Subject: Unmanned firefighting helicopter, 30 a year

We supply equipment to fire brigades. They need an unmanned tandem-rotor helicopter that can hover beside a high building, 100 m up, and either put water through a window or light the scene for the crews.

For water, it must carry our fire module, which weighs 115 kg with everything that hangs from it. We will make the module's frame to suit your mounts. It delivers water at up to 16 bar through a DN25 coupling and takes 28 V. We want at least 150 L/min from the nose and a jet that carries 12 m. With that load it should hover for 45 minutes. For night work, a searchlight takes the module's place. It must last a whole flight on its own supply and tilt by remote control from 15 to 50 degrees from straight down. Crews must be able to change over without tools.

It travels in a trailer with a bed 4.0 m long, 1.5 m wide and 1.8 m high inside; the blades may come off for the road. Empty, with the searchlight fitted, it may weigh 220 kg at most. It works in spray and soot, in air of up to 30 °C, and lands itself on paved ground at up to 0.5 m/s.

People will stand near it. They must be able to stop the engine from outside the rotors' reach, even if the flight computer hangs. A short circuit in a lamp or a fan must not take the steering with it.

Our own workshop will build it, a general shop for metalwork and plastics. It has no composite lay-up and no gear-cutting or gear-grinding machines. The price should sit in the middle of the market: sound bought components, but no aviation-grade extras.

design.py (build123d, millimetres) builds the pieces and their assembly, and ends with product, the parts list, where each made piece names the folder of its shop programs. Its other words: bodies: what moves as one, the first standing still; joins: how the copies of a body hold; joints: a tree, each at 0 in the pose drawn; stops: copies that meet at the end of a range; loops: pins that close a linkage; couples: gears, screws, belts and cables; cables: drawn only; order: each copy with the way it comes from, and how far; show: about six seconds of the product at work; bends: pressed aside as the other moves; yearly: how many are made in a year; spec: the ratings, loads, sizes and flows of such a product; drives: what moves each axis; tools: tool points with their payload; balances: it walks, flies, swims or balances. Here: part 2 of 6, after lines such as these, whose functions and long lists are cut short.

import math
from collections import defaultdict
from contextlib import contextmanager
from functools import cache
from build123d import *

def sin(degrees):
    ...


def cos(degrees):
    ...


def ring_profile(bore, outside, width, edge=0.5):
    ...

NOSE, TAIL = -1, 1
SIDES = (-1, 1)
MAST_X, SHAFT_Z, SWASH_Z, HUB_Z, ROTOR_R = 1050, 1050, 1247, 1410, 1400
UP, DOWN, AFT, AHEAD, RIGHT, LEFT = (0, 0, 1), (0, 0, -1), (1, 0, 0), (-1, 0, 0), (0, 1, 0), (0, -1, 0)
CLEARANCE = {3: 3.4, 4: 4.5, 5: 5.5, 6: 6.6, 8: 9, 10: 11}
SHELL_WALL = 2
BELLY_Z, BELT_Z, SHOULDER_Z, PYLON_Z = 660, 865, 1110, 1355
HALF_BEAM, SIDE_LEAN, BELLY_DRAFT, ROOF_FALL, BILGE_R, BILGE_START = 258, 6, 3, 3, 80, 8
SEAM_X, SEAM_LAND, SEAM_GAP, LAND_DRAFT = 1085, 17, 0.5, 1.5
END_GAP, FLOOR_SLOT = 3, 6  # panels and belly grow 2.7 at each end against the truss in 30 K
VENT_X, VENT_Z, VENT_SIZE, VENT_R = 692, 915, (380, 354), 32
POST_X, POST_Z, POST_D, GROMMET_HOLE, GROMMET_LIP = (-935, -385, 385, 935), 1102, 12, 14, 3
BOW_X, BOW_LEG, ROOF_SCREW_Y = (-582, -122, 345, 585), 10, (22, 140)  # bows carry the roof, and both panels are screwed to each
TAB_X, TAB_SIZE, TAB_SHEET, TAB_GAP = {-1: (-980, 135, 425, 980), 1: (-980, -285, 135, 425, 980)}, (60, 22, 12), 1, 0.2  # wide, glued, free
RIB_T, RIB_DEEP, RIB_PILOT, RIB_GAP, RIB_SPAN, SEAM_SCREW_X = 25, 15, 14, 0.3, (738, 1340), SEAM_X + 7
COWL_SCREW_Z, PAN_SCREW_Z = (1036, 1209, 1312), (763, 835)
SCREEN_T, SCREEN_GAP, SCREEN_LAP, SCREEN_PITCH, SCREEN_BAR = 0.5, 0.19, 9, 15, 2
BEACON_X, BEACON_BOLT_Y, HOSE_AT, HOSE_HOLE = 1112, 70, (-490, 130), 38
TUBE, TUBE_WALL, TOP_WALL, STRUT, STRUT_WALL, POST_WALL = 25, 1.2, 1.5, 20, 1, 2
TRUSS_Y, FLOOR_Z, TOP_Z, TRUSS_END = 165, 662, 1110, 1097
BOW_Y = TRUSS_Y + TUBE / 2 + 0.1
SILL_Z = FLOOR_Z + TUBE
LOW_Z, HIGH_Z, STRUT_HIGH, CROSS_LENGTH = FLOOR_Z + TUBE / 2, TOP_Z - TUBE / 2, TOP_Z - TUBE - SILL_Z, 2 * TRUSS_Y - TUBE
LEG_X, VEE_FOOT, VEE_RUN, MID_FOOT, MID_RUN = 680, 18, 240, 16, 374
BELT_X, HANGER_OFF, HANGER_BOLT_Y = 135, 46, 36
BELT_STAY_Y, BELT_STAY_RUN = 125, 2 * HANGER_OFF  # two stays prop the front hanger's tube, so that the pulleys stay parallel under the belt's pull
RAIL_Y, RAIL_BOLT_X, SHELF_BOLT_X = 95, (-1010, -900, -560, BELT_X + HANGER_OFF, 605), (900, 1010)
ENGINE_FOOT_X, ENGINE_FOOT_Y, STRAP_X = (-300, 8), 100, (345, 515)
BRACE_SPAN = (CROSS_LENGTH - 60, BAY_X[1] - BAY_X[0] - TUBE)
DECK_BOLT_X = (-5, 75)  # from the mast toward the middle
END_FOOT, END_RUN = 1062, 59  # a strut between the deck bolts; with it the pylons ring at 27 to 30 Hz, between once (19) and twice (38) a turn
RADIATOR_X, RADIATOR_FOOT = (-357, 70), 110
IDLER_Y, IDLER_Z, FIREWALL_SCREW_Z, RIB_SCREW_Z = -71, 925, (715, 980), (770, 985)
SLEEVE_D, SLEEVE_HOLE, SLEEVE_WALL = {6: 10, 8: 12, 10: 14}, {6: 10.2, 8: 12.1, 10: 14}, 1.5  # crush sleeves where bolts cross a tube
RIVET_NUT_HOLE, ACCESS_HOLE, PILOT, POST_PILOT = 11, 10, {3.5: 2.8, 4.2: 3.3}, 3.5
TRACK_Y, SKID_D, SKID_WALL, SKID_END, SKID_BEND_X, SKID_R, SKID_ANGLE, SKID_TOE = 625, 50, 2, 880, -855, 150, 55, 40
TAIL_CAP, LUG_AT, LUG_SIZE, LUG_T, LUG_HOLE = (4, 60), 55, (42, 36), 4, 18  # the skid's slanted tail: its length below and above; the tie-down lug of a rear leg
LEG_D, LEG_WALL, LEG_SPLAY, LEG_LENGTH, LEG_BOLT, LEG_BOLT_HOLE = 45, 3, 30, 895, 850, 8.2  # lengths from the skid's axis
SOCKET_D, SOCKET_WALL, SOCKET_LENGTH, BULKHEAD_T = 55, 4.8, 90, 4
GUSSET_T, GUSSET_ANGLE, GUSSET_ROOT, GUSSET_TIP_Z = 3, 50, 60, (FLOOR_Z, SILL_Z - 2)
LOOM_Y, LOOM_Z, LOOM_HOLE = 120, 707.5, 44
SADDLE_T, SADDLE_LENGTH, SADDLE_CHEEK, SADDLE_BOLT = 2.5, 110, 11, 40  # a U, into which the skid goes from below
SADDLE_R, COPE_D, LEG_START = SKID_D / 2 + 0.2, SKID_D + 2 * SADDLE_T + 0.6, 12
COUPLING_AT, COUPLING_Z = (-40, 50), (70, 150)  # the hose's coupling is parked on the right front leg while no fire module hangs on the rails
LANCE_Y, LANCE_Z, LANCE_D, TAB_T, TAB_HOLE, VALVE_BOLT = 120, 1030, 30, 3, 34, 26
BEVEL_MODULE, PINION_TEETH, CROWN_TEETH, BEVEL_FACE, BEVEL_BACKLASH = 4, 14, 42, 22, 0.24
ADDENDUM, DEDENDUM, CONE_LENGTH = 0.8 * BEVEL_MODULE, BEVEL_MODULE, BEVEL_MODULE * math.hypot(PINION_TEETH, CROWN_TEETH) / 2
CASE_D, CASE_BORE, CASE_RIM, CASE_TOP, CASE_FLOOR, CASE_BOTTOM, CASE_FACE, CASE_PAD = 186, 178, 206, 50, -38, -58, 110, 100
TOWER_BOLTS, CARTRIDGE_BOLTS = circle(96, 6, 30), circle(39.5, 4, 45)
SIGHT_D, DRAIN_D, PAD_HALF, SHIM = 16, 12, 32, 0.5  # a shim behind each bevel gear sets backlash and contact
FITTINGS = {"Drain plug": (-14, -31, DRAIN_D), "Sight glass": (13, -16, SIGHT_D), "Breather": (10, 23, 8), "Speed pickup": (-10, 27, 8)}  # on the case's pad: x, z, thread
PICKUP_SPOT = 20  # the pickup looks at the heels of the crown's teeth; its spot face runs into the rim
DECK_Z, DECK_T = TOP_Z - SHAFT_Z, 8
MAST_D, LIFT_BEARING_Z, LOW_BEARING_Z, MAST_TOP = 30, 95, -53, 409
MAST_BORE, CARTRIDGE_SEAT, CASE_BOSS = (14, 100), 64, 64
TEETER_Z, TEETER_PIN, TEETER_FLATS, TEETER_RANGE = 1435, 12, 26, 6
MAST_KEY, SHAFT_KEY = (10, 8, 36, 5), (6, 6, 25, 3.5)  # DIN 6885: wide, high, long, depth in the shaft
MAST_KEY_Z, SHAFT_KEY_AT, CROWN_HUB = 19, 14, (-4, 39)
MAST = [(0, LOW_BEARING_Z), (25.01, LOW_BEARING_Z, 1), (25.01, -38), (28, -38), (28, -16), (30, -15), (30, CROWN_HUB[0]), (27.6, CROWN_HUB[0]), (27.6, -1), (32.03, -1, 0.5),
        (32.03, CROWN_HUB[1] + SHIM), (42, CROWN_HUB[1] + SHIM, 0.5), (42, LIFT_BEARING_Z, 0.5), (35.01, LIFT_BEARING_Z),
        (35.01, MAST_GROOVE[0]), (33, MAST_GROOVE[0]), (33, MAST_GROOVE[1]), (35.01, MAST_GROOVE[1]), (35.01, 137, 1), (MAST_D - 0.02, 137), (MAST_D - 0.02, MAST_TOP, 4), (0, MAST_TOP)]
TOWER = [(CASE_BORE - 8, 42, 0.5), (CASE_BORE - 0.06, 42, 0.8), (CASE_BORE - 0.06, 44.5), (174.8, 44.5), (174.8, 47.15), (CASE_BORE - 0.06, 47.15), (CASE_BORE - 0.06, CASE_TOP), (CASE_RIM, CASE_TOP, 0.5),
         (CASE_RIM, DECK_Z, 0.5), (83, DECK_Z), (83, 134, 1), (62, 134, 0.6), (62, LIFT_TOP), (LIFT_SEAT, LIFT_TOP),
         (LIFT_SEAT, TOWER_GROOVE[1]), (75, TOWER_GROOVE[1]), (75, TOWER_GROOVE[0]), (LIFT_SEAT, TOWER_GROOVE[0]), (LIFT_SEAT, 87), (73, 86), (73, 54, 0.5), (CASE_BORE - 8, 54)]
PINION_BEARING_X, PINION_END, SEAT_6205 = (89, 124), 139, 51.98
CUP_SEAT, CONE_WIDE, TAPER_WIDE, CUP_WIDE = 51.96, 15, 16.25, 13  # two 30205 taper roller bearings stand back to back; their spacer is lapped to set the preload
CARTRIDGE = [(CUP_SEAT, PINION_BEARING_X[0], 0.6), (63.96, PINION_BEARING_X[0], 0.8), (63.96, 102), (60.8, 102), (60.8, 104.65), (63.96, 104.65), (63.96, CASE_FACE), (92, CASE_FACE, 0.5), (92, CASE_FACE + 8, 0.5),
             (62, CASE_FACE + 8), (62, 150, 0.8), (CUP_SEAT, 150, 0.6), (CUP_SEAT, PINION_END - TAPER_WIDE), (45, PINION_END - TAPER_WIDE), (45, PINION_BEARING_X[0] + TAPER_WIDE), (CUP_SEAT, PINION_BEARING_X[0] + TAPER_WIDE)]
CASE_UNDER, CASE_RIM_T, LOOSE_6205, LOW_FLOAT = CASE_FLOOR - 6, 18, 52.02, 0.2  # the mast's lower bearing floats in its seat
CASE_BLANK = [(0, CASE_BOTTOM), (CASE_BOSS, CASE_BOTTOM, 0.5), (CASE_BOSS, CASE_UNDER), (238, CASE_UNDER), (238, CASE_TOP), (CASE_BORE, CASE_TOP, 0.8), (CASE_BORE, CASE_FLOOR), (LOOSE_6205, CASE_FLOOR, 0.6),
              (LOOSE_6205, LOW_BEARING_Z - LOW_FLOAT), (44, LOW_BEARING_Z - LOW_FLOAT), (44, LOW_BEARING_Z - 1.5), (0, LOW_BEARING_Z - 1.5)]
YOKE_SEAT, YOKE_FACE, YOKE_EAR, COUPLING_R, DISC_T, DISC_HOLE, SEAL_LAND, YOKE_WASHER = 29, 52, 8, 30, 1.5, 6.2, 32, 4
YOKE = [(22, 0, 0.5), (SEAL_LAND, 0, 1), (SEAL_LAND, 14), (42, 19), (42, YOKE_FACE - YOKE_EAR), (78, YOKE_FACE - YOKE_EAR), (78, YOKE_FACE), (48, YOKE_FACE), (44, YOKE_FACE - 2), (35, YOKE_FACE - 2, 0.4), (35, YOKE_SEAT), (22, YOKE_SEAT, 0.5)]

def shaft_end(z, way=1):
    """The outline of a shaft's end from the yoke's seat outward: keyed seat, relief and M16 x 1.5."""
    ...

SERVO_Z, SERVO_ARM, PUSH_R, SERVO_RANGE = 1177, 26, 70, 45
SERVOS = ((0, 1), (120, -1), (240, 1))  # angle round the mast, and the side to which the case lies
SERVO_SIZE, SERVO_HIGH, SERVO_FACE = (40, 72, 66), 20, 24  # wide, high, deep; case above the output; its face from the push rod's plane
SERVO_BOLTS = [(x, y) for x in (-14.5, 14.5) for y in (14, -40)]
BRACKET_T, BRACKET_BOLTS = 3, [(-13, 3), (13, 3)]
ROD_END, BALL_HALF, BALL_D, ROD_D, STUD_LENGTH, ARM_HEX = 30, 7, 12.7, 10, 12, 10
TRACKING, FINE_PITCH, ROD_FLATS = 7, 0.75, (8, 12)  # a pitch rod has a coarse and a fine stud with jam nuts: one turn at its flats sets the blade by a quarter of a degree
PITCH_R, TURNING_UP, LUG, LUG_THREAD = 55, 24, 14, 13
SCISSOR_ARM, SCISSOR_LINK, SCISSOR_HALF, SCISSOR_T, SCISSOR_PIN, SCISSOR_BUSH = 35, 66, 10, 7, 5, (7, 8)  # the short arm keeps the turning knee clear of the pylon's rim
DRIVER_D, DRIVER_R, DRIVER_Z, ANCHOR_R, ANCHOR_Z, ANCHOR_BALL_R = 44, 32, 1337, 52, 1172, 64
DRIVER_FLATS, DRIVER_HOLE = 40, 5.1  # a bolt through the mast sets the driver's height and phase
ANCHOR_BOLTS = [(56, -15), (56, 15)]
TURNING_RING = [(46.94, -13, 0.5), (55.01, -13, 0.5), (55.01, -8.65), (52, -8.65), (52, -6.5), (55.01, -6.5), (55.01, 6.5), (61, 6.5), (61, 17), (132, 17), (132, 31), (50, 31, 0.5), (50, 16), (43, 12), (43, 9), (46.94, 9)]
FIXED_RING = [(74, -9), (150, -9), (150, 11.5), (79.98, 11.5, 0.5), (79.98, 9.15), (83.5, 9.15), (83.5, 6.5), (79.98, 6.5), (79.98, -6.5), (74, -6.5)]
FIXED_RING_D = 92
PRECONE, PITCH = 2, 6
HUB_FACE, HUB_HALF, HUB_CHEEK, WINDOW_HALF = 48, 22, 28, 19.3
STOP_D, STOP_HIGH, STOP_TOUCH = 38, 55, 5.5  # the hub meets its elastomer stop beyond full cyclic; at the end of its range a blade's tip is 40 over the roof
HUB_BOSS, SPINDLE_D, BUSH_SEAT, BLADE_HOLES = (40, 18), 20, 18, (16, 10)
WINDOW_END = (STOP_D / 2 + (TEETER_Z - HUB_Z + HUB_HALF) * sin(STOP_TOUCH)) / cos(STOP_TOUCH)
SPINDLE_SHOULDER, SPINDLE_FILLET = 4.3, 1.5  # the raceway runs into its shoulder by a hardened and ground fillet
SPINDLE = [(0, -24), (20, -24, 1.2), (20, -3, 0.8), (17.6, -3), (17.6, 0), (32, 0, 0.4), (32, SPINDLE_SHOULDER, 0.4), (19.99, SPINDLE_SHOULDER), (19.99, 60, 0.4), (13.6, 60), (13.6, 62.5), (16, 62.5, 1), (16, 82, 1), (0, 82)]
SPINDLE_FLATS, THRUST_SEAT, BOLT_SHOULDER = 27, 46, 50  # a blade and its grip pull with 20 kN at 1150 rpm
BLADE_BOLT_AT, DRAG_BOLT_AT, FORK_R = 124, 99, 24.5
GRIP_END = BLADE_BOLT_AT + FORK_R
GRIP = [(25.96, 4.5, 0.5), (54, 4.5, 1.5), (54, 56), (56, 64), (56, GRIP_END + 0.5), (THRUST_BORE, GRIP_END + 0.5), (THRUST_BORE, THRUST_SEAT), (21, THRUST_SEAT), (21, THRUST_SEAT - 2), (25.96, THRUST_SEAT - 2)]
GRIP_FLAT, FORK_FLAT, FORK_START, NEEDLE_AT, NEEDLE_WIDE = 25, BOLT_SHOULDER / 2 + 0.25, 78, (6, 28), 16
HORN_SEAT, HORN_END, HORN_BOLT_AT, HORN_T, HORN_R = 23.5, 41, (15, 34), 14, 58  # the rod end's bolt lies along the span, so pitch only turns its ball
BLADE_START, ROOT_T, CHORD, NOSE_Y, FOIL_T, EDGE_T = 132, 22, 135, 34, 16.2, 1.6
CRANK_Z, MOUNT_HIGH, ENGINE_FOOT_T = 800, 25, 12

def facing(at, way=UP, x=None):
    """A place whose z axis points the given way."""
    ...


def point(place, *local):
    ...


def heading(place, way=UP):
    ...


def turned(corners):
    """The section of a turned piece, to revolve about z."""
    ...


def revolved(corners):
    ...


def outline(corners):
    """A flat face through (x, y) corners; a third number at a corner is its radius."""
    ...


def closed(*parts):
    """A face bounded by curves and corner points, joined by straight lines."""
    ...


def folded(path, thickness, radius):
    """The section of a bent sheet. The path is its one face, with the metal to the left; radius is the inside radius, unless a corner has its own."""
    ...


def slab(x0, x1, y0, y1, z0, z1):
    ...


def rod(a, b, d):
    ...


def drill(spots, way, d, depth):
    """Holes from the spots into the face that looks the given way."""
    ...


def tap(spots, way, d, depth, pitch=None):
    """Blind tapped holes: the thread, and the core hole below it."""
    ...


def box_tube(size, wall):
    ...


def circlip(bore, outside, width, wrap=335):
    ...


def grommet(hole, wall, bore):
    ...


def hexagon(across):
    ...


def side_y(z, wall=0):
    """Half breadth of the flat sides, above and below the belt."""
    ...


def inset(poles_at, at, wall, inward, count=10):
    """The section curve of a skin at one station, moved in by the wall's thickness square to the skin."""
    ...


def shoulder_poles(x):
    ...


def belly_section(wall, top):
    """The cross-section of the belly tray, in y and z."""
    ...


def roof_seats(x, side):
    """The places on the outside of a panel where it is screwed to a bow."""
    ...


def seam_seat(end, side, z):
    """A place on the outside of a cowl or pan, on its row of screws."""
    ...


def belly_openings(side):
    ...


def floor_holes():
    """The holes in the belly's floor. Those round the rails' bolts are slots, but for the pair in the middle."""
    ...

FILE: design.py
def make_belly_tray():
    with BuildPart() as part:
        extrude(Plane.YZ * (belly_section(0, BELT_Z - SEAM_GAP) - belly_section(SHELL_WALL, BELT_Z + 5)), SEAM_X - END_GAP, both=True)
        for side in SIDES:
            extrude(Plane.XZ * belly_openings(side), 300, dir=(0, side, 0), mode=Mode.SUBTRACT)
        extrude(Pos(0, 0, BELLY_Z - 1) * floor_holes(), 4, mode=Mode.SUBTRACT)
    return part.part


def make_cowl_rib():
    """Lies under a cowl seam, in y and z; its two feet stand on the end post."""
    low, high = RIB_SPAN
    gap = SHELL_WALL + RIB_GAP
    curves = [inset(shoulder_poles, SEAM_X, wall, Vector(1, 0, 0)) for wall in (gap + 0.2, gap + RIB_DEEP)]
    outer, inner = (Edge.make_spline([(p.Y, p.Z) for p in (c @ (k / 16) for k in range(17)) if p.Z < high]) for c in curves)
    feet = [(y, z + s * h, *r) for z in RIB_SCREW_Z[::-1] for y, s, h, *r in ((side_y(z + 20, gap + RIB_DEEP), 1, 20), (TRUSS_Y + STRUT / 2, 1, 11), (TRUSS_Y + STRUT / 2, -1, 11), (side_y(z - 20, gap + RIB_DEEP), -1, 20))]
    feet.insert(4, (HALF_BEAM - gap - RIB_DEEP, BELT_Z))
    with BuildPart() as part:
        extrude(closed((side_y(low, gap), low), (HALF_BEAM - gap, BELT_Z), outer, inner.reversed(), *feet, (side_y(low, gap + RIB_DEEP), low)), RIB_T / 2, both=True)
        fillet([e for e in part.edges().filter_by(Axis.Z) if any(abs(abs(e.center().Y - z) - 20) < 0.01 for z in RIB_SCREW_Z)], 6)
        drill([(TRUSS_Y + STRUT / 2, z, 0) for z in RIB_SCREW_Z], AHEAD, PILOT[4.2], 20)
        add([rod(point(at, 0, 0, 0), point(at, 0, 0, -RIB_PILOT), PILOT[3.5]) for at in rib_seats()], mode=Mode.SUBTRACT)
    return part.part


def rib_seats():
    """The screw places of both faces, in the rib's own axes: it serves all four corners."""
    seats = [seam_seat(TAIL, 1, z) for z in COWL_SCREW_Z + PAN_SCREW_Z]
    return [facing((*point(at)[1:], s * (SEAM_SCREW_X - SEAM_X)), (*heading(at)[1:], 0)) for at in seats for s in SIDES]


def make_roof_bow():
    """In y and z. Its shoulders stand on the upper longerons, and its legs are screwed to their sides."""
    gap, y, foot = SHELL_WALL + RIB_GAP, BOW_Y, TOP_Z - TUBE + 2
    arcs = [inset(shoulder_poles, 0, wall, Vector(1, 0, 0)) for wall in (gap, gap + RIB_DEEP + 3)]
    outer, inner = (Edge.make_spline([(p.Y, p.Z) for p in (arc @ (k / 24) for k in range(25)) if p.Y < limit]) for arc, limit in zip(arcs, (y + BOW_LEG + 8, TRUSS_Y + 3)))
    half = closed((y + BOW_LEG, foot), (y + BOW_LEG, TOP_Z + 30), outer, (0, (outer @ 1).Y), (0, (inner @ 1).Y), inner.reversed(), (TRUSS_Y, TOP_Z + 30), (TRUSS_Y, TOP_Z),
                  Edge.make_three_point_arc((y - 3, TOP_Z), (y - 3 + 3 * cos(45), TOP_Z - 3 + 3 * sin(45)), (y, TOP_Z - 3)), (y, foot))
    with BuildPart() as part:
        extrude(half, RIB_T / 2, both=True)
        fillet(part.edges().filter_by(Axis.Z).sort_by_distance(inner @ 0)[0], 10)
        mirror(about=Plane.YZ)
        for side in SIDES:
            drill([(side * (y + BOW_LEG), HIGH_Z, 0)], (side, 0, 0), CLEARANCE[4], BOW_LEG)
        add([rod(at.position, point(at, 0, 0, -RIB_PILOT), PILOT[3.5]) for at in bow_seats()], mode=Mode.SUBTRACT)
    return part.part


def bow_seats():
    return [facing((*point(at)[1:], 0), (*heading(at)[1:], 0)) for side in SIDES for at in roof_seats(0, side)]


def make_seam_tab():
    """About the belt line, with its glued leg down; +y is outward."""
    wide, glued, free = TAB_SIZE
    half = (SIDE_LEAN + BELLY_DRAFT) / 2
    with BuildPart() as part:
        extrude(Plane.YZ * folded([(-glued * sin(half), -glued * cos(half)), (0, 0), (-free * sin(half), free * cos(half))], TAB_SHEET, 2 * TAB_SHEET), wide / 2, both=True)
    return part.part


SCREEN_HALF, SCREEN_ROOT, SCREEN_HOLE = VENT_SIZE[0] / 2 + SCREEN_LAP, 0.5, SCREEN_PITCH - SCREEN_BAR
SCREEN_HIGH = {s: VENT_SIZE[1] / 2 + s * (VENT_Z - BELT_Z) + SCREEN_LAP for s in SIDES}
SCREEN_COLUMNS = [(k - 12) * SCREEN_PITCH for k in range(25)]
SCREEN_ROWS = {s: [SCREEN_ROOT + 2 + (k + 0.5) * SCREEN_PITCH for k in range(int((SCREEN_HIGH[s] - SCREEN_ROOT - SCREEN_LAP) // SCREEN_PITCH))] for s in SIDES}


def screen(s):
    """The belly's or the panel's share of a vent's screen, from the belt line outward."""
    cell = Wire.make_rect(SCREEN_HOLE, SCREEN_HOLE)
    edge = Wire.make_polygon([(-SCREEN_HALF, SCREEN_ROOT), (SCREEN_HALF, SCREEN_ROOT), (SCREEN_HALF, SCREEN_HIGH[s]), (-SCREEN_HALF, SCREEN_HIGH[s])])
    with BuildPart() as part:
        extrude(Face(edge, [Pos(x, y) * cell for x in SCREEN_COLUMNS for y in SCREEN_ROWS[s]]), SCREEN_T, dir=UP, clean=False)
    return part.part


def make_vent_screen():
    return screen(1)


def make_belly_screen():
    return screen(-1)


def make_panel_grommet():
    lip, hole = GROMMET_LIP, GROMMET_HOLE - 0.4
    return revolved([(5, -lip), (GROMMET_HOLE + 1.5, -lip, 0.8), (GROMMET_HOLE + 1.5, 0), (hole, 0), (hole, SHELL_WALL), (24, SHELL_WALL), (24, SHELL_WALL + lip, 1.5), (5, SHELL_WALL + lip)])


def make_lead_grommet():
    return grommet(14, SHELL_WALL, 9)


def make_hose_grommet():
    return grommet(HOSE_HOLE, SHELL_WALL, 33)


def make_position_light():
    with BuildPart() as part:
        extrude(Pos(0, 0, 0.1) * outline([(-36, -12, 11.5), (36, -12, 11.5), (36, 12, 11.5), (-36, 12, 11.5)]), 12)
        fillet(part.edges().group_by(Axis.Z)[-1], 7)
        add(rod((0, 0, -8), (0, 0, 1), 8.5))
    return part.part


def make_light_bar():
    with BuildPart() as part:
        extrude(Pos(8, 0, -8) * outline([(-52, -130, 35), (52, -130, 35), (52, 130, 35), (-52, 130, 35)]), -46)
        fillet(part.edges().group_by(Axis.Z)[0], 12)
        add(slab(-14, 14, -90, 90, -8, 0))
        drill([(0, s * BEACON_BOLT_Y, 0) for s in SIDES], UP, 5, 12)
    return part.part


# ---------------------------------------------------------------- truss and landing gear

def straight_tube(size, wall, length):
    """A square tube along x, about its middle."""
    with BuildPart() as part:
        extrude(Plane.YZ * box_tube(size, wall), length / 2, both=True)
    return part.part


def mitred_tube(run, rise):
    """A diagonal along x, cut to stand between two parallel tubes."""
    length, mitre = math.hypot(run, rise), STRUT * run / rise
    with BuildPart() as part:
        extrude(Plane.YZ * box_tube(STRUT, STRUT_WALL), length, both=True)
        extrude(outline([(end * length / 2 + side * mitre, side * STRUT) for end, side in ((-1, -1), (1, -1), (1, 1), (-1, 1))]), STRUT, both=True, mode=Mode.INTERSECT)
    return part.part


def make_lower_longeron():
    with BuildPart() as part:
        add(straight_tube(TUBE, TUBE_WALL, 2 * TRUSS_END))
        drill([(x, 0, TUBE / 2) for x in STRAP_X], UP, RIVET_NUT_HOLE, 3)
    return part.part


def make_upper_longeron():
    with BuildPart() as part:
        add(straight_tube(TUBE, TOP_WALL, 2 * TRUSS_END))
        drill([(end * (MAST_X - x), 0, TUBE / 2) for end in SIDES for x in DECK_BOLT_X], UP, SLEEVE_HOLE[10], TUBE)
        drill([(x + end * RADIATOR_FOOT, 0, TUBE / 2) for end in SIDES for x in RADIATOR_X], UP, RIVET_NUT_HOLE, 3)
        drill([(x, TUBE / 2, 0) for x in BOW_X], RIGHT, PILOT[4.2], TUBE)
    return part.part


def cross_tube(spots=(), d=0, depth=0):
    with BuildPart() as part:
        add(straight_tube(TUBE, TUBE_WALL, CROSS_LENGTH))
        if spots:
            drill([(s, 0, TUBE / 2) for s in spots], UP, d, depth)
    return part.part


def make_cross_tube():
    return cross_tube()


def make_rail_tube():
    return cross_tube((-RAIL_Y, RAIL_Y), SLEEVE_HOLE[8], TUBE)


def make_engine_tube():
    return cross_tube((-ENGINE_FOOT_Y, ENGINE_FOOT_Y), RIVET_NUT_HOLE, 3)


def make_hanger_tube():
    return cross_tube((-HANGER_BOLT_Y, HANGER_BOLT_Y), SLEEVE_HOLE[8], TUBE)


def make_antenna_tube():
    return cross_tube((0,), RIVET_NUT_HOLE, 3)


def make_vee_diagonal():
    return mitred_tube(VEE_RUN, STRUT_HIGH)


def make_middle_diagonal():
    return mitred_tube(MID_RUN, STRUT_HIGH)


def make_end_diagonal():
    return mitred_tube(END_RUN, STRUT_HIGH)


def make_bay_brace():
    return mitred_tube(*BRACE_SPAN)


def make_belt_stay():
    return mitred_tube(BELT_STAY_RUN, STRUT_HIGH)


def along_post(z):
    return z - SILL_Z - STRUT_HIGH / 2


def make_end_post():
    with BuildPart() as part:
        add(straight_tube(STRUT, STRUT_WALL, STRUT_HIGH))
        drill([(along_post(z), 0, STRUT / 2) for z in RIB_SCREW_Z], UP, CLEARANCE[4], STRUT_WALL)
        drill([(along_post(z), 0, -STRUT / 2) for z in RIB_SCREW_Z], DOWN, ACCESS_HOLE, STRUT_WALL)
    return part.part


def make_firewall_post():
    with BuildPart() as part:
        add(straight_tube(TUBE, POST_WALL, STRUT_HIGH))
        drill([(along_post(z), 0, TUBE / 2) for z in (CRANK_Z, IDLER_Z)], UP, SLEEVE_HOLE[8], TUBE)
        drill([(along_post(z), 0, TUBE / 2) for z in FIREWALL_SCREW_Z], UP, POST_PILOT, 3)
    return part.part


def sleeve(bolt, length):
    with BuildPart() as part:
        add(rod((0, 0, 0), (0, 0, -length), SLEEVE_D[bolt]))
        drill([(0, 0, 0)], UP, SLEEVE_D[bolt] - 2 * SLEEVE_WALL, length)
    return part.part


def make_tube_sleeve():
    return sleeve(8, TUBE)


def make_deck_sleeve():
    return sleeve(10, TUBE)


def make_loom_grommet():
    return grommet(LOOM_HOLE, BULKHEAD_T, 38)


def make_lance_grommet():
    return grommet(TAB_HOLE, TAB_T, LANCE_D)


def chord_in(bore, bolt):
    """The length of a sleeve that just fits across a bore."""
    return round(math.sqrt(bore ** 2 - SLEEVE_D[bolt] ** 2) - 0.1, 1)


LEG_SLEEVE, SKID_SLEEVE = chord_in(SOCKET_D - 2 * SOCKET_WALL, 8), chord_in(2 * SADDLE_R, 6)


def make_leg_sleeve():
    return sleeve(8, LEG_SLEEVE)


def make_skid_sleeve():
    return sleeve(6, SKID_SLEEVE)


def on_leg(along, inward=0):
    """y and z of a point beside the right legs' axis."""
    return TRACK_Y - along * sin(LEG_SPLAY) - inward * cos(LEG_SPLAY), SKID_D / 2 + along * cos(LEG_SPLAY) - inward * sin(LEG_SPLAY)


def make_leg_bulkhead():
    low, high, notch = FLOOR_Z + 3, 750, TUBE / 2 + 0.2
    half = [(TRUSS_Y - notch, low), (TRUSS_Y - notch, SILL_Z), (TRUSS_Y + notch + 8, SILL_Z), on_leg(LEG_LENGTH - SOCKET_LENGTH, SOCKET_D / 2), on_leg(LEG_LENGTH, SOCKET_D / 2), (105, high, 40)]
    with BuildPart() as part:
        extrude(outline(half + [(-c[0], *c[1:]) for c in half[::-1]]), BULKHEAD_T)
        drill([(k * LOOM_Y / 2, LOOM_Z, BULKHEAD_T) for k in range(-2, 3)], UP, LOOM_HOLE, BULKHEAD_T)
    return part.part


LEG_SOCKET = [(SOCKET_D - 2 * SOCKET_WALL, LEG_LENGTH - SOCKET_LENGTH, 1), (SOCKET_D, LEG_LENGTH - SOCKET_LENGTH), (SOCKET_D, LEG_LENGTH), (SOCKET_D - 2 * SOCKET_WALL, LEG_LENGTH)]


def make_leg_socket():
    with BuildPart() as part:
        revolve(turned(LEG_SOCKET), Axis.Z)
        drill([(SOCKET_D, 0, LEG_BOLT)], AFT, LEG_BOLT_HOLE, 2 * SOCKET_D)
    return part.part


def gusset_tip(z):
    """Where a gusset meets the longeron's outer face at a height: out from the leg's axis, and along it."""
    level, rise = TRACK_Y - TRUSS_Y - TUBE / 2, z - SKID_D / 2
    inward = level * cos(LEG_SPLAY) - rise * sin(LEG_SPLAY)
    return (inward - GUSSET_T / 2 * sin(GUSSET_ANGLE)) / cos(GUSSET_ANGLE), level * sin(LEG_SPLAY) + rise * cos(LEG_SPLAY)


def make_socket_gusset():
    """Its square-cut tip stands askew on the longeron, which leaves a groove for the weld on the open side."""
    mouth = LEG_LENGTH - SOCKET_LENGTH
    with BuildPart() as part:
        extrude(outline([(SOCKET_D / 2, mouth, 1), *[(*gusset_tip(z), 1) for z in GUSSET_TIP_Z], (SOCKET_D / 2, mouth + GUSSET_ROOT, 1)]), GUSSET_T / 2, both=True)
    return part.part


def make_lance_tab():
    top = TOP_Z - TUBE - LANCE_Z
    with BuildPart() as part:
        extrude(outline([(-26, top), (-26, -38, 10), (26, -38, 10), (26, top)]), TAB_T)
        drill([(0, 0, TAB_T)], UP, TAB_HOLE, TAB_T)
        drill([(0, s * VALVE_BOLT, TAB_T) for s in SIDES], UP, CLEARANCE[6], TAB_T)
    return part.part


def make_rivet_nut():
    return revolved([(8, 1), (15, 1), (15, 0), (RIVET_NUT_HOLE, 0), (RIVET_NUT_HOLE, -16, 0.4), (8, -16)])


def make_leg():
    with BuildPart() as part:
        add(rod((0, 0, LEG_START), (0, 0, LEG_LENGTH), LEG_D))
        drill([(0, 0, LEG_LENGTH)], UP, LEG_D - 2 * LEG_WALL, LEG_LENGTH)
        drill([(LEG_D, 0, 0)], AFT, COPE_D, 2 * LEG_D)
        drill([(LEG_D, 0, LEG_BOLT)], AFT, SLEEVE_HOLE[8], 2 * LEG_D)
    return part.part


def make_saddle():
    r, t = SADDLE_R, SADDLE_T
    arch = lambda radius: Edge.make_three_point_arc((radius, 0), (0, radius), (-radius, 0))
    with BuildPart() as part:
        extrude(Plane.YZ * closed((r + t, -SADDLE_CHEEK), arch(r + t), (-r - t, -SADDLE_CHEEK), (-r, -SADDLE_CHEEK), arch(r).reversed(), (r, -SADDLE_CHEEK)), SADDLE_LENGTH / 2, both=True)
        drill([(s * SADDLE_BOLT, SKID_D, 0) for s in SIDES], RIGHT, CLEARANCE[6], 2 * SKID_D)
    return part.part


def make_tie_down_lug():
    out, high = LUG_SIZE
    with BuildPart() as part:
        extrude(outline([(0, -high / 2), (out, -high / 2, high / 2 - 1), (out, high / 2, high / 2 - 1), (0, high / 2)]), LUG_T)
        drill([(out - high / 2, 0, LUG_T)], UP, LUG_HOLE, LUG_T)
    return part.part


SKID_KNEE = Vector(SKID_BEND_X - SKID_R * sin(SKID_ANGLE), 0, SKID_R * (1 - cos(SKID_ANGLE)))
SKID_TOE_WAY = Vector(-cos(SKID_ANGLE), 0, sin(SKID_ANGLE))


def make_skid():
    with BuildPart() as part:
        with BuildLine() as path:
            Line((SKID_END, 0, 0), (SKID_BEND_X, 0, 0))
            TangentArc((SKID_BEND_X, 0, 0), SKID_KNEE, tangent=AHEAD)
            Line(SKID_KNEE, SKID_KNEE + SKID_TOE_WAY * SKID_TOE)
        with BuildSketch(Plane.YZ.offset(SKID_END)):
            Circle(SKID_D / 2)
            Circle(SKID_D / 2 - SKID_WALL, mode=Mode.SUBTRACT)
        sweep(path=path.wire())
        drill([(end * LEG_X + s * SADDLE_BOLT, SKID_D, 0) for end in SIDES for s in SIDES], RIGHT, SLEEVE_HOLE[6], 2 * SKID_D)
    return part.part


def make_hose_coupling():
    """About the leg's axis."""
    low, high = COUPLING_Z
    with BuildPart() as part:
        add([rod((0, 0, low + 40), (0, 0, low + 65), LEG_D + 6), rod((0, 0, low + 52), (*COUPLING_AT, low + 52), 16)])
        add(Pos(*COUPLING_AT, 0) * revolved([(0, low), (50, low, 2), (50, low + 28, 2), (40, low + 28), (40, high, 2), (0, high)]))
        add([rod((x, y, low), (x, y, high), d) for x, y, d in ((0, 0, LEG_D), (*COUPLING_AT, 24))], mode=Mode.SUBTRACT)
    return part.part


def make_skid_plug():
    bore = SKID_D - 2 * SKID_WALL
    return revolved([(0, 3), (SKID_D - 0.4, 3, 1.5), (SKID_D - 0.4, 0), (bore + 0.6, 0), (bore + 0.6, -14, 1), (bore - 8, -14), (bore - 8, 0), (0, 0)])


def make_skid_tail():
    """Along x from the tube's end."""
    (low, high), bore, r = TAIL_CAP, SKID_D - 2 * SKID_WALL, SKID_D / 2
    with BuildPart() as part:
        revolve(Rot(0, 90, 0) * turned([(bore - 8, -25), (bore - 0.3, -25, 1), (bore - 0.3, 0), (SKID_D - 0.2, 0), (SKID_D - 0.2, high), (0, high), (0, 0), (bore - 8, 0)]), Axis.X)
        extrude(Plane.XZ * outline([(low, -r), (high + 1, -r), (high + 1, r), (high, r)]), SKID_D, both=True, mode=Mode.SUBTRACT)
    return part.part


POST_LENGTH = (side_y(POST_Z, SHELL_WALL) - TRUSS_Y - TUBE / 2) / cos(SIDE_LEAN) - GROMMET_LIP


def make_panel_post():
    """Stands square to the side panel; its foot is sawn to the longeron's face."""
    with BuildPart() as part:
        add(rod((0, 0, 0), (0, 0, -POST_LENGTH - 3), POST_D))
        split(bisect_by=Plane((0, 0, -POST_LENGTH), z_dir=(sin(SIDE_LEAN), 0, cos(SIDE_LEAN))))
        tap([(0, 0, 0)], UP, 5, 12)
    return part.part


# ---------------------------------------------------------------- gearbox

def cone_angle(teeth):
    return math.degrees(math.atan2(teeth, PINION_TEETH + CROWN_TEETH - teeth))


def on_cone(teeth, length, high):
    """Diameter and z of the point that stands high above the pitch cone at the heel, scaled to a length from the apex."""
    a, f = cone_angle(teeth), length / CONE_LENGTH
    return 2 * f * (CONE_LENGTH * sin(a) + high * cos(a)), f * (CONE_LENGTH * cos(a) - high * sin(a))


def bevel_flank(teeth, high):
    """The direction from the apex to the flank of the gap at +x: a spherical involute of 20 degrees."""
    pitch = math.radians(cone_angle(teeth))
    base, polar = math.asin(math.sin(pitch) * cos(20)), pitch + math.atan(high / CONE_LENGTH)
    roll = lambda a: math.acos(math.cos(a) / math.cos(base)) / math.sin(base) - math.acos(math.tan(base) / math.tan(a)) if a > base else 0
    turn = (math.pi / 2 + BEVEL_BACKLASH / 2 / BEVEL_MODULE) / teeth + roll(polar) - roll(pitch)
    return Vector(math.sin(polar) * math.cos(turn), math.sin(polar) * math.sin(turn), math.cos(polar))


def bevel_gaps(teeth):
    middle, ends = Vector(sin(cone_angle(teeth)), 0, cos(cone_angle(teeth))), []
    for length in (CONE_LENGTH - BEVEL_FACE - 6, CONE_LENGTH + 8):
        ways = [bevel_flank(teeth, -DEDENDUM + k * (DEDENDUM + ADDENDUM + 0.8) / 8) for k in range(9)]
        flank = Edge.make_spline([w * (length / w.dot(middle)) for w in ways])
        ends.append(closed(flank, flank.mirror(Plane.XZ).reversed()).outer_wire())
    gap = Solid.make_loft(ends, ruled=True)
    return [gap.rotate(Axis.Z, 360 * k / teeth) for k in range(teeth)]


TOE = CONE_LENGTH - BEVEL_FACE
CROWN_HEEL, CROWN_TOE, PINION_HEEL, PINION_TOE = (on_cone(teeth, length, ADDENDUM) for teeth in (CROWN_TEETH, PINION_TEETH) for length in (CONE_LENGTH, TOE))
CROWN_GEAR = [(32, CROWN_HUB[0], 0.5), (50, CROWN_HUB[0], 0.5), (50, 32), (CROWN_TOE[0], 32), CROWN_TOE, CROWN_HEEL, (CROWN_HEEL[0], CROWN_HUB[1], 1), (32, CROWN_HUB[1], 0.6)]
PINION = [(0, PINION_TOE[1]), PINION_TOE, PINION_HEEL, (PINION_HEEL[0], 87), (32, 87), (32, PINION_BEARING_X[0] - SHIM), (25.01, PINION_BEARING_X[0] - SHIM), (25.01, PINION_END - 0.3, 0.5),
          (21.99, PINION_END - 0.3), *shaft_end(PINION_END)[1:]]


def key_seat(key, shaft, z):
    """The seat of a parallel key at +x of a shaft, about the height z."""
    wide, _, length, deep = key
    with BuildSketch(Plane.YZ.offset(shaft / 2 - deep)) as seat:
        with Locations((0, z)):
            SlotOverall(length, wide, rotation=90)
    return seat.sketch


def keyway(key, shaft):
    return slab(0, shaft / 2 - key[3] + key[1] + 0.3, -key[0] / 2, key[0] / 2, -100, 100)


def parallel_key(key, shaft):
    with BuildPart() as part:
        extrude(key_seat((key[0] - 0.02, key[1], key[2] - 0.2, key[3]), shaft, 0), key[1])
    return part.part


def make_mast_key():
    return parallel_key(MAST_KEY, 32)


def make_shaft_key():
    return parallel_key(SHAFT_KEY, 22)


def make_crown_gear():
    with BuildPart() as part:
        revolve(turned(CROWN_GEAR), Axis.Z)
        add(bevel_gaps(CROWN_TEETH), mode=Mode.SUBTRACT)
        add(keyway(MAST_KEY, 32), mode=Mode.SUBTRACT)
    return part.part


def make_bevel_pinion():
    with BuildPart() as part:
        revolve(turned(PINION), Axis.Z)
        add(bevel_gaps(PINION_TEETH), mode=Mode.SUBTRACT)
        extrude(key_seat(SHAFT_KEY, 22, PINION_END + SHAFT_KEY_AT), 10, mode=Mode.SUBTRACT)
    return part.part


def make_mast():
    teeter = TEETER_Z - SHAFT_Z
    with BuildPart() as part:
        revolve(turned(MAST), Axis.Z)
        extrude(key_seat(MAST_KEY, 32, MAST_KEY_Z), 10, mode=Mode.SUBTRACT)
        add([slab(-20, 20, s * TEETER_FLATS / 2, s * 20, teeter - 16, MAST_TOP) for s in SIDES], mode=Mode.SUBTRACT)
        drill([(0, 20, teeter)], RIGHT, TEETER_PIN, 40)
        drill([(0, 20, DRIVER_Z - SHAFT_Z)], RIGHT, DRIVER_HOLE, 40)
        drill([(0, 0, MAST_TOP)], UP, 8, MAST_TOP - teeter)
        drill([(0, 0, LOW_BEARING_Z)], DOWN, *MAST_BORE)
    return part.part


def make_gear_case():
    floor = CASE_UNDER
    with BuildPart() as part:
        with BuildSketch(Plane.XY.offset(floor)) as wall:
            Circle(CASE_D / 2)
            add(outline([(0, -42), (CASE_FACE, -42), (CASE_FACE, 42), (0, 42)]))
            add(outline([(-PAD_HALF, 0), (-PAD_HALF, -CASE_PAD), (PAD_HALF, -CASE_PAD), (PAD_HALF, 0)]) & Circle(CASE_RIM / 2, mode=Mode.PRIVATE))
            fillet([v for v in wall.vertices() if abs(math.hypot(v.X, v.Y) - CASE_D / 2) < 0.01 and abs(v.Y) > 1], 11)
        extrude(amount=CASE_TOP - floor)
        with BuildSketch(Plane.XY.offset(CASE_TOP - CASE_RIM_T)) as rim:
            Circle(CASE_RIM / 2)
            add(outline([(0, -42), (CASE_FACE, -42), (CASE_FACE, 42), (0, 42)]))
            fillet([v for v in rim.vertices() if abs(math.hypot(v.X, v.Y) - CASE_RIM / 2) < 0.01 and abs(v.Y) > 1], 11)
        extrude(amount=CASE_RIM_T)
        add(rod((0, 0, CASE_BOTTOM), (0, 0, floor), CASE_BOSS))
        revolve(turned(CASE_BLANK), Axis.Z, mode=Mode.INTERSECT)
        drill([(CASE_FACE, 0, 0)], AFT, CARTRIDGE_SEAT, 30)
        tap([(x, y, CASE_TOP) for x, y in TOWER_BOLTS], UP, 6, 14)
        tap([(CASE_FACE, y, z) for y, z in CARTRIDGE_BOLTS], AFT, 6, 14)
        for x, z, d in FITTINGS.values():
            drill([(x, -CASE_PAD, z)], LEFT, d, 15)
        x, z, _ = FITTINGS["Speed pickup"]
        drill([(x, -CASE_RIM / 2, z)], LEFT, PICKUP_SPOT, CASE_RIM / 2 - CASE_PAD)
    return part.part


def make_mast_tower():
    with BuildPart() as part:
        revolve(turned(TOWER), Axis.Z)
        drill([(x, y, DECK_Z) for x, y in TOWER_BOLTS], UP, CLEARANCE[6], DECK_Z - CASE_TOP)
    return part.part


def make_pinion_cartridge():
    with BuildPart() as part:
        revolve(turned(CARTRIDGE), Axis.Z)
        drill([(x, y, CASE_FACE + 8) for x, y in CARTRIDGE_BOLTS], UP, CLEARANCE[6], 8)
    return part.part


INNER_SPACER = ring_profile(25.1, 33, 20, 0.4)


def make_inner_spacer():
    return revolved(INNER_SPACER)


def make_crown_shim():
    return revolved(ring_profile(32.1, 45, SHIM, 0.1))


def make_pinion_shim():
    return revolved(ring_profile(25.1, 32, SHIM, 0.1))


def make_yoke_washer():
    return revolved(ring_profile(17, 30, YOKE_WASHER, 0.3))


def make_shaft_nut():
    with BuildPart() as part:
        extrude(hexagon(24), 13)
        revolve(turned([(0, 13), (23, 13), (20, 16.4), (0, 16.4)]), Axis.Z)
        drill([(0, 0, 16.4)], UP, 16, 16.4)
    return part.part


def yoke_ears():
    with BuildSketch() as ears:
        Circle(21)
        SlotOverall(2 * COUPLING_R + 16, 16)
        fillet([v for v in ears.vertices() if abs(math.hypot(v.X, v.Y) - 21) < 0.01 and abs(abs(v.Y) - 8) < 0.01], 6)
    return ears.sketch

def make_shaft_yoke():
    with BuildPart() as part:
        revolve(turned(YOKE), Axis.Z)
        extrude(yoke_ears(), YOKE_FACE, mode=Mode.INTERSECT)
        drill([(s * COUPLING_R, 0, YOKE_FACE) for s in SIDES], UP, DISC_HOLE, YOKE_EAR)
        add(keyway(SHAFT_KEY, 22), mode=Mode.SUBTRACT)
    return part.part


def servo_place(angle, side):
    """At the servo's output, in the push rod's plane: y is up, and the case lies toward -z."""
    return Rot(0, 0, angle) * facing((PUSH_R + SERVO_ARM, 0, SERVO_Z - SHAFT_Z), (0, -side, 0), (side, 0, 0))


def bracket_spots():
    return [point(servo_place(*s), x, DECK_Z + DECK_T + SHAFT_Z - SERVO_Z, -t) for s in SERVOS for x, t in BRACKET_BOLTS]


def make_deck_plate():
    y, top = TRUSS_Y + TUBE / 2, DECK_Z + DECK_T
    half = [(-106, 45, 40), (-70, 105, 60), (-20, y, 8), (92, y, 8), (92, 120, 30), (125, 45, 20)]
    with BuildPart() as part:
        extrude(Pos(0, 0, DECK_Z) * outline(half + [(x, -v, r) for x, v, r in half[::-1]]), DECK_T)
        drill([(0, 0, top)], UP, 84, DECK_T)
        drill([(35, s * 138, top) for s in SIDES], UP, 44, DECK_T)
        drill([(x, s * TRUSS_Y, top) for x in DECK_BOLT_X for s in SIDES], UP, CLEARANCE[10], DECK_T)
        drill([(x, v, top) for x, v in TOWER_BOLTS], UP, CLEARANCE[6], DECK_T)
        drill(bracket_spots() + [(-x, v, top) for x, v in ANCHOR_BOLTS], UP, 5, DECK_T)
    return part.part


def make_bearing_6205_inner():
    return revolved(ring_profile(25, 33.6, 15))


def make_bearing_6205_outer():
    return revolved(ring_profile(34.2, 52, 15))


def raceway(z, play=0):
    return 48 + play - z / 2, z


def make_taper_bearing_inner():
    """From the cone's back face, with its rollers."""
    return revolved([(25, 0, 0.5), (38, 0, 0.5), (38, 2), raceway(2), raceway(CONE_WIDE), (25, CONE_WIDE, 0.5)])


def make_taper_bearing_outer():
    front = TAPER_WIDE - CUP_WIDE
    return revolved([raceway(front, 0.1), (52, front, 0.5), (52, TAPER_WIDE, 0.5), raceway(TAPER_WIDE, 0.1)])


def make_lift_bearing_inner():
    return revolved(ring_profile(35, 47, 27))


def make_lift_bearing_outer():
    return revolved(ring_profile(47.6, 72, 27))


def make_mast_circlip():
    return circlip(33, 41, 1.5)


def make_tower_circlip():
    return circlip(64, 75, 2.5)


def lip_seal(bore, outside):
    return revolved([(bore, 1), (bore, 2.5), (bore + 3, 7), (outside, 7, 0.4), (outside, 0, 0.4), (outside - 3, 0), (outside - 3, 5), (bore + 5, 5), (bore + 3, 1)])


def make_mast_seal():
    return lip_seal(35, 62)


def make_pinion_seal():
    return lip_seal(SEAL_LAND, 52)


def make_mast_nut():
    with BuildPart() as part:
        revolve(turned([(30, 0), (38, 0), (45, 2), (45, 7, 0.4), (30, 7)]), Axis.Z)
        add([slab(20.5, 25, -2.5, 2.5, 0, 7).rotate(Axis.Z, 90 * k) for k in range(4)], mode=Mode.SUBTRACT)
    return part.part


def plug(d, length, across, high, stalk=0):
    """A fitting with a hexagon head that is screwed into a wall."""
    with BuildPart() as part:
        add(rod((0, 0, -length), (0, 0, high + stalk), d))
        extrude(hexagon(across), high)
    return part.part


def make_sight_glass():
    return plug(SIGHT_D, 12, 20, 6)


def make_drain_plug():
    return plug(DRAIN_D, 12, 17, 6)


def make_breather():
    return plug(8, 10, 11, 8, 4)


def make_speed_pickup():
    return plug(8, 14, 12, 4, 14)


# ---------------------------------------------------------------- servos, swashplate and rods

def make_servo_case():
    wide, high, deep = SERVO_SIZE
    with BuildPart() as part:
        with BuildSketch(Plane.XY.offset(-SERVO_FACE)):
            with Locations((0, SERVO_HIGH - high / 2)):
                RectangleRounded(wide, high, 4)
        extrude(amount=-deep)
        drill([(0, 0, -SERVO_FACE)], UP, 14.1, 20)
        drill([(x, y, -SERVO_FACE) for x, y in SERVO_BOLTS], UP, 4, 10)
        add(rod((0, -30, -SERVO_FACE - deep), (0, -30, -SERVO_FACE - deep - 7), 12))  # keyed plug
    return part.part


def make_servo_output():
    with BuildPart() as part:
        add(rod((0, 0, -SERVO_FACE - 19.9), (0, 0, -18), 14))
        extrude(Pos(0, 0, -18) * hexagon(9.97), 10.9)
        drill([(0, 0, -7)], UP, 6, 14)
    return part.part


def make_servo_bracket():
    foot, face = DECK_Z + DECK_T + SHAFT_Z - SERVO_Z, -SERVO_FACE
    with BuildPart() as part:
        extrude(Plane.YZ * folded([(foot, 8), (foot, face), (SERVO_HIGH + 3, face)], BRACKET_T, BRACKET_T), 22, both=True)
        drill([(0, 0, face + BRACKET_T)], UP, 16, BRACKET_T)
        drill([(x, y, face + BRACKET_T) for x, y in SERVO_BOLTS], UP, CLEARANCE[4], BRACKET_T)
        drill([(x, foot + BRACKET_T, -t) for x, t in BRACKET_BOLTS], RIGHT, CLEARANCE[5], BRACKET_T)
    return part.part


def make_servo_arm():
    with BuildPart() as part:
        with BuildSketch(Plane.XY.offset(-18)):
            Circle(11)
            with Locations((SERVO_ARM, 0)):
                Circle(7)
            make_hull()
            add(hexagon(ARM_HEX), mode=Mode.SUBTRACT)
        extrude(amount=11)
        drill([(SERVO_ARM, 0, -7)], UP, 6, 11)
    return part.part


def make_rod_end_ball():
    with BuildPart() as part:
        Sphere(BALL_D / 2)
        Cylinder(4.3, 2 * BALL_HALF)
        Hole(3.02)
    return part.part


def make_rod_end_eye():
    with BuildPart() as part:
        Cylinder(10, 6)
        add(rod((9, 0, 0), (12, 0, 0), 6))
        add(rod((11.5, 0, 0), (ROD_END, 0, 0), 10))
        Sphere(BALL_D / 2 + 0.03, mode=Mode.SUBTRACT)
        drill([(ROD_END, 0, 0)], AFT, 6, 15)
    return part.part


def stud(z, way, length=STUD_LENGTH):
    """The outline of an M6 stud that leaves a shoulder at z."""
    return [(4.6, z), (4.6, z + 2 * way), (6, z + 2 * way, 0.6), (6, z + length * way, 0.6), (0, z + length * way)]


def link_rod(centres, free=0):
    half = centres / 2 - ROD_END - free
    return [*stud(-half, -1, STUD_LENGTH + free)[::-1], (ROD_D, -half, 0.4), (ROD_D, half, 0.4), *stud(half, 1, STUD_LENGTH + free)]


def grip_place(sense):
    """On the hub's face, x along the blade, y toward its leading edge; in the turning frame, from the hub's centre."""
    return Rot(0, -PRECONE, 0) * Pos(HUB_FACE, 0, 0) * Rot(sense * PITCH + 90 - 90 * sense, 0, 0)


HORN_BALL = Vector(point(Pos(0, 0, HUB_Z) * grip_place(1), -HUB_FACE, HORN_R, 0))
PUSH_ROD, PITCH_ROD = link_rod(SWASH_Z - SERVO_Z), link_rod((HORN_BALL - Vector(0, PITCH_R, SWASH_Z + TURNING_UP)).length, TRACKING)


def make_push_rod():
    return revolved(PUSH_ROD)


def make_pitch_rod():
    """Its fine stud is at +z."""
    across, length = ROD_FLATS
    with BuildPart() as part:
        revolve(turned(PITCH_ROD), Axis.Z)
        add([slab(-ROD_D, ROD_D, s * across / 2, s * ROD_D, -length / 2, length / 2) for s in SIDES], mode=Mode.SUBTRACT)
    return part.part


def make_swash_ball_inner():
    with BuildPart() as part:
        Sphere(20.35)
        Box(50, 50, 22, mode=Mode.INTERSECT)
        Hole(MAST_D / 2 + 0.02)
    return part.part


def make_swash_ball_outer():
    with BuildPart() as part:
        revolve(Pos(0, 0, -9) * turned([(0, 0), (47, 0, 0.5), (47, 18, 0.5), (0, 18)]), Axis.Z)
        Sphere(20.38, mode=Mode.SUBTRACT)
    return part.part


def make_swash_bearing_inner():
    return revolved(ring_profile(55, 63, 13))


def make_swash_bearing_outer():
    return revolved(ring_profile(63.6, 80, 13))


def make_ring_circlip():
    return circlip(52, 59, 2)


def make_bore_circlip():
    return circlip(76, 83.5, 2.5)


def star(core, lugs):
    """A disc with lugs: (angle, from y, to y, length)."""
    with BuildSketch() as plan:
        Circle(core / 2)
        for angle, y0, y1, length in lugs:
            add(outline([(0, y0), (length, y0, 1.5), (length, y1, 1.5), (0, y1)]).rotate(Axis.Z, angle))
        fillet([v for v in plan.vertices() if abs(math.hypot(v.X, v.Y) - core / 2) < 0.01 and abs(v.Y) > 1], 6)
    return plan.sketch


def make_turning_ring():
    with BuildPart() as part:
        revolve(turned(TURNING_RING), Axis.Z)
        extrude(star(62, [(90 * s, -LUG / 2, LUG / 2, PITCH_R - BALL_HALF) for s in SIDES] + [(0, -BALL_HALF - 11, -BALL_HALF, PITCH_R + 7)]), 40, both=True, mode=Mode.INTERSECT)
        for s in SIDES:
            tap([(0, s * (PITCH_R - BALL_HALF), TURNING_UP)], (0, s, 0), 6, LUG_THREAD)
        drill([(PITCH_R, -BALL_HALF, TURNING_UP)], RIGHT, 6, 11)
    return part.part


def make_fixed_ring():
    face = PUSH_R - BALL_HALF
    with BuildPart() as part:
        revolve(turned(FIXED_RING), Axis.Z)
        extrude(star(FIXED_RING_D, [(a, -LUG / 2, LUG / 2, face) for a, _ in SERVOS] + [(180, -BALL_HALF - 11, -BALL_HALF, ANCHOR_BALL_R + 7)]), 40, both=True, mode=Mode.INTERSECT)
        for a, _ in SERVOS:
            tap([(face * cos(a), face * sin(a), 0)], (cos(a), sin(a), 0), 6, LUG_THREAD)
        drill([(-ANCHOR_BALL_R, BALL_HALF, 0)], LEFT, 6, 11)
    return part.part


def make_scissor_arm():
    with BuildPart() as part:
        with BuildSketch(Plane.XY):
            with Locations((SCISSOR_ARM / 2, 0)):
                SlotCenterToCenter(SCISSOR_ARM, 12)
        extrude(amount=SCISSOR_HALF, both=True)
        with BuildSketch(Plane.XZ):
            with Locations((-3, 0), (SCISSOR_ARM - 3, 0)):
                RectangleRounded(28, SCISSOR_BUSH[1] + 0.2, 3.2)
        extrude(amount=10, both=True, mode=Mode.SUBTRACT)
        drill([(x, 0, SCISSOR_HALF) for x in (0, SCISSOR_ARM)], UP, SCISSOR_PIN, 2 * SCISSOR_HALF)
    return part.part


def make_scissor_bush():
    return revolved([(d, z - SCISSOR_BUSH[1] / 2, c) for d, z, c in ring_profile(SCISSOR_PIN + 0.01, SCISSOR_BUSH[0] + 0.04, SCISSOR_BUSH[1], 0.2)])


def make_scissor_pin():
    d, groove = SCISSOR_PIN - 0.03, SCISSOR_HALF + 0.2
    return revolved([(0, -SCISSOR_HALF - 1.5), (8, -SCISSOR_HALF - 1.5, 0.4), (8, -SCISSOR_HALF), (d, -SCISSOR_HALF), (d, groove), (4, groove), (4, groove + 0.75), (d, groove + 0.75), (d, groove + 2.8, 0.4), (0, groove + 2.8)])


def make_pin_clip():
    return circlip(4, 9, 0.7, 235)


SCISSOR_ROD = [(0, -6), (12, -6, 2), (12, 20), (9, 26), (9, SCISSOR_LINK - ROD_END, 0.4), *stud(SCISSOR_LINK - ROD_END, 1)]


def make_scissor_link():
    with BuildPart() as part:
        revolve(turned(SCISSOR_ROD), Axis.Z)
        add([slab(-8, 8, s * SCISSOR_T / 2, s * 8, -6, 19) for s in SIDES], mode=Mode.SUBTRACT)
        drill([(0, 8, 0)], RIGHT, SCISSOR_BUSH[0], 16)
    return part.part


def make_scissor_driver():
    with BuildPart() as part:
        extrude(star(DRIVER_D, [(0, -SCISSOR_T / 2, SCISSOR_T / 2, DRIVER_R + 6)]), 6, both=True)
        drill([(0, 0, 6)], UP, MAST_D, 12)
        drill([(DRIVER_R, 8, 0)], RIGHT, SCISSOR_BUSH[0], 16)
        add([slab(-12, 12, s * DRIVER_FLATS / 2, s * DRIVER_D, -6, 6) for s in SIDES], mode=Mode.SUBTRACT)
        drill([(0, DRIVER_FLATS / 2, 0)], RIGHT, DRIVER_HOLE, DRIVER_FLATS)
    return part.part


def make_scissor_anchor():
    high, half = ANCHOR_Z - SHAFT_Z - DECK_Z - DECK_T, SCISSOR_T / 2
    with BuildPart() as part:
        extrude(Plane.YZ.offset(ANCHOR_R - 6) * outline([(-22, 0), (22, 0), (22, 5), (half, 5, 3.2), (half, high + 6), (-half, high + 6), (-half, 5, 3.2), (-22, 5)]), 16)
        add(slab(ANCHOR_R + 6, ANCHOR_R + 10, -5, 5, high - 20, high + 6), mode=Mode.SUBTRACT)
        drill([(ANCHOR_R, 8, high)], RIGHT, SCISSOR_BUSH[0], 16)
        drill([(x, y, 5) for x, y in ANCHOR_BOLTS], UP, CLEARANCE[5], 5)
    return part.part


# ---------------------------------------------------------------- rotor head and blade

def make_rotor_hub():
    rise = TEETER_Z - HUB_Z
    with BuildPart() as part:
        extrude(Plane.XZ * outline([(-50, -HUB_HALF), (50, -HUB_HALF), (50, HUB_HALF), (15, HUB_HALF, 5.2), (13, rise + 14, 11), (-13, rise + 14, 11), (-15, HUB_HALF, 5.2), (-50, HUB_HALF)]), HUB_CHEEK, both=True)
        half = [(-50, 14.4), (-16, HUB_CHEEK, 10), (16, HUB_CHEEK, 10), (50, 14.4)]
        extrude(outline(half + [(-c[0], -c[1], *c[2:]) for c in half]), 50, both=True, mode=Mode.INTERSECT)
        for turn in (0, 180):
            face = Rot(0, 0, turn) * Rot(0, -PRECONE, 0) * Pos(HUB_FACE, 0, 0)
            add(face * slab(-HUB_BOSS[1], 10, -40, 40, -40, 40), mode=Mode.SUBTRACT)
            add(rod(point(face, -HUB_BOSS[1], 0, 0), face.position, HUB_BOSS[0]))
            drill([face.position], heading(face, AFT), SPINDLE_D, 28)
        extrude(outline([(x * WINDOW_END, y * WINDOW_HALF, 8.5) for x, y in ((1, 1), (-1, 1), (-1, -1), (1, -1))]), 50, both=True, mode=Mode.SUBTRACT)
        drill([(0, HUB_CHEEK, rise)], RIGHT, BUSH_SEAT, 2 * HUB_CHEEK)
    return part.part


BUSH_FLANGE, PIN_WAIST = WINDOW_HALF - TEETER_FLATS / 2 - 0.1, (10.4, 4.2)  # the set screw stands in the pin's waist, and keeps it from turning
LINER_D, LINER_LENGTH, PIN_GRIP, PIN_STUD = 14, 15, HUB_CHEEK + 0.3, 13
TEETER_BUSH = [(LINER_D - 0.03, 0, 0.3), (22, 0, 0.3), (22, BUSH_FLANGE), (BUSH_SEAT + 0.04, BUSH_FLANGE), (BUSH_SEAT + 0.04, LINER_LENGTH, 0.4), (LINER_D - 0.03, LINER_LENGTH, 0.3)]
TEETER_JOURNAL = [(0, -PIN_GRIP - PIN_STUD), (8, -PIN_GRIP - PIN_STUD, 0.8), (8, -PIN_GRIP - 2, 0.8), (6.2, -PIN_GRIP - 2), (6.2, -PIN_GRIP), (TEETER_PIN - 0.02, -PIN_GRIP, 0.4),
                  (TEETER_PIN - 0.02, -PIN_WAIST[1]), (PIN_WAIST[0], -PIN_WAIST[1]), PIN_WAIST, (TEETER_PIN - 0.02, PIN_WAIST[1]), (TEETER_PIN - 0.02, PIN_GRIP), (17, PIN_GRIP), (17, PIN_GRIP + 4, 1), (0, PIN_GRIP + 4)]
GRIP_SPACER = ring_profile(21, 25.9, NEEDLE_AT[1] - NEEDLE_AT[0] - NEEDLE_WIDE, 0.3)


def make_teeter_bush():
    return revolved(TEETER_BUSH)


def make_teeter_liner():
    return revolved(ring_profile(TEETER_PIN + 0.03, LINER_D, LINER_LENGTH, 0.3))


def make_teeter_pin():
    return revolved(TEETER_JOURNAL)


def make_teeter_stop():
    return revolved(ring_profile(MAST_D - 0.6, STOP_D, STOP_HIGH, 0.4))


def make_blade_spindle():
    with BuildPart() as part:
        revolve(turned(SPINDLE), Axis.Z)
        fillet(part.edges().filter_by(GeomType.CIRCLE).filter_by_position(Axis.Z, SPINDLE_SHOULDER - 0.1, SPINDLE_SHOULDER + 0.1).sort_by(SortBy.RADIUS)[0], SPINDLE_FILLET)
        add([slab(-20, 20, s * SPINDLE_FLATS / 2, s * 20, 0, SPINDLE_SHOULDER) for s in SIDES], mode=Mode.SUBTRACT)
    return part.part


def horn_seat():
    """The slot in the grip's side that keys the pitch horn."""
    with BuildSketch(Plane.XZ.offset(-HORN_SEAT)) as seat:
        with Locations((HORN_END / 2, 0)):
            SlotCenterToCenter(HORN_END, HORN_T + 0.03)
    return seat.sketch


def make_blade_grip():
    """Along x. Turned over, it serves the rotor of the other hand."""
    with BuildPart() as part:
        revolve(Rot(0, 90, 0) * turned(GRIP), Axis.X)
        extrude(outline([(0, -GRIP_FLAT), (GRIP_END, -GRIP_FLAT, FORK_R), (GRIP_END, GRIP_FLAT, FORK_R), (0, GRIP_FLAT)]), 30, both=True, mode=Mode.INTERSECT)
        extrude(horn_seat(), 5, dir=RIGHT, mode=Mode.SUBTRACT)
        add([slab(BLADE_BOLT_AT + 30, DRAG_BOLT_AT - 10, -30, 30, s * FORK_FLAT, s * 30) for s in SIDES], mode=Mode.SUBTRACT)
        extrude(Plane.XZ * outline([(FORK_START, -ROOT_T / 2 - 0.1, 5.2), (GRIP_END + 5, -ROOT_T / 2 - 0.1), (GRIP_END + 5, ROOT_T / 2 + 0.1), (FORK_START, ROOT_T / 2 + 0.1, 5.2)]), 30, both=True, mode=Mode.SUBTRACT)
        drill([(BLADE_BOLT_AT, 0, 30)], UP, BLADE_HOLES[0], 60)
        drill([(DRAG_BOLT_AT, 0, 30)], UP, BLADE_HOLES[1], 60)
        tap([(x, HORN_SEAT, 0) for x in HORN_BOLT_AT], RIGHT, 5, 7.6)  # flat-bottomed, since the needle bearings' seats lie just below
    return part.part


def make_pitch_horn():
    root, face, half = HORN_SEAT, BALL_HALF - HUB_FACE, HORN_T / 2
    with BuildPart() as part:
        extrude(outline([(HORN_END, root), (HORN_END, root + 10, 3), (7, root + 10, 8), (-22, HORN_R + half, 8), (face, HORN_R + half, 1), (face, HORN_R - half, 1), (-27, HORN_R - half, 8), (3, root, 4)]), half, both=True)
        drill([(x, root + 10, 0) for x in HORN_BOLT_AT], RIGHT, CLEARANCE[5], 10)
        tap([(face, HORN_R, 0)], AHEAD, 6, LUG_THREAD)
    return part.part


def make_needle_bearing():
    return revolved(ring_profile(20.03, 26, NEEDLE_WIDE, 0.4))


def make_grip_spacer():
    return revolved(GRIP_SPACER)
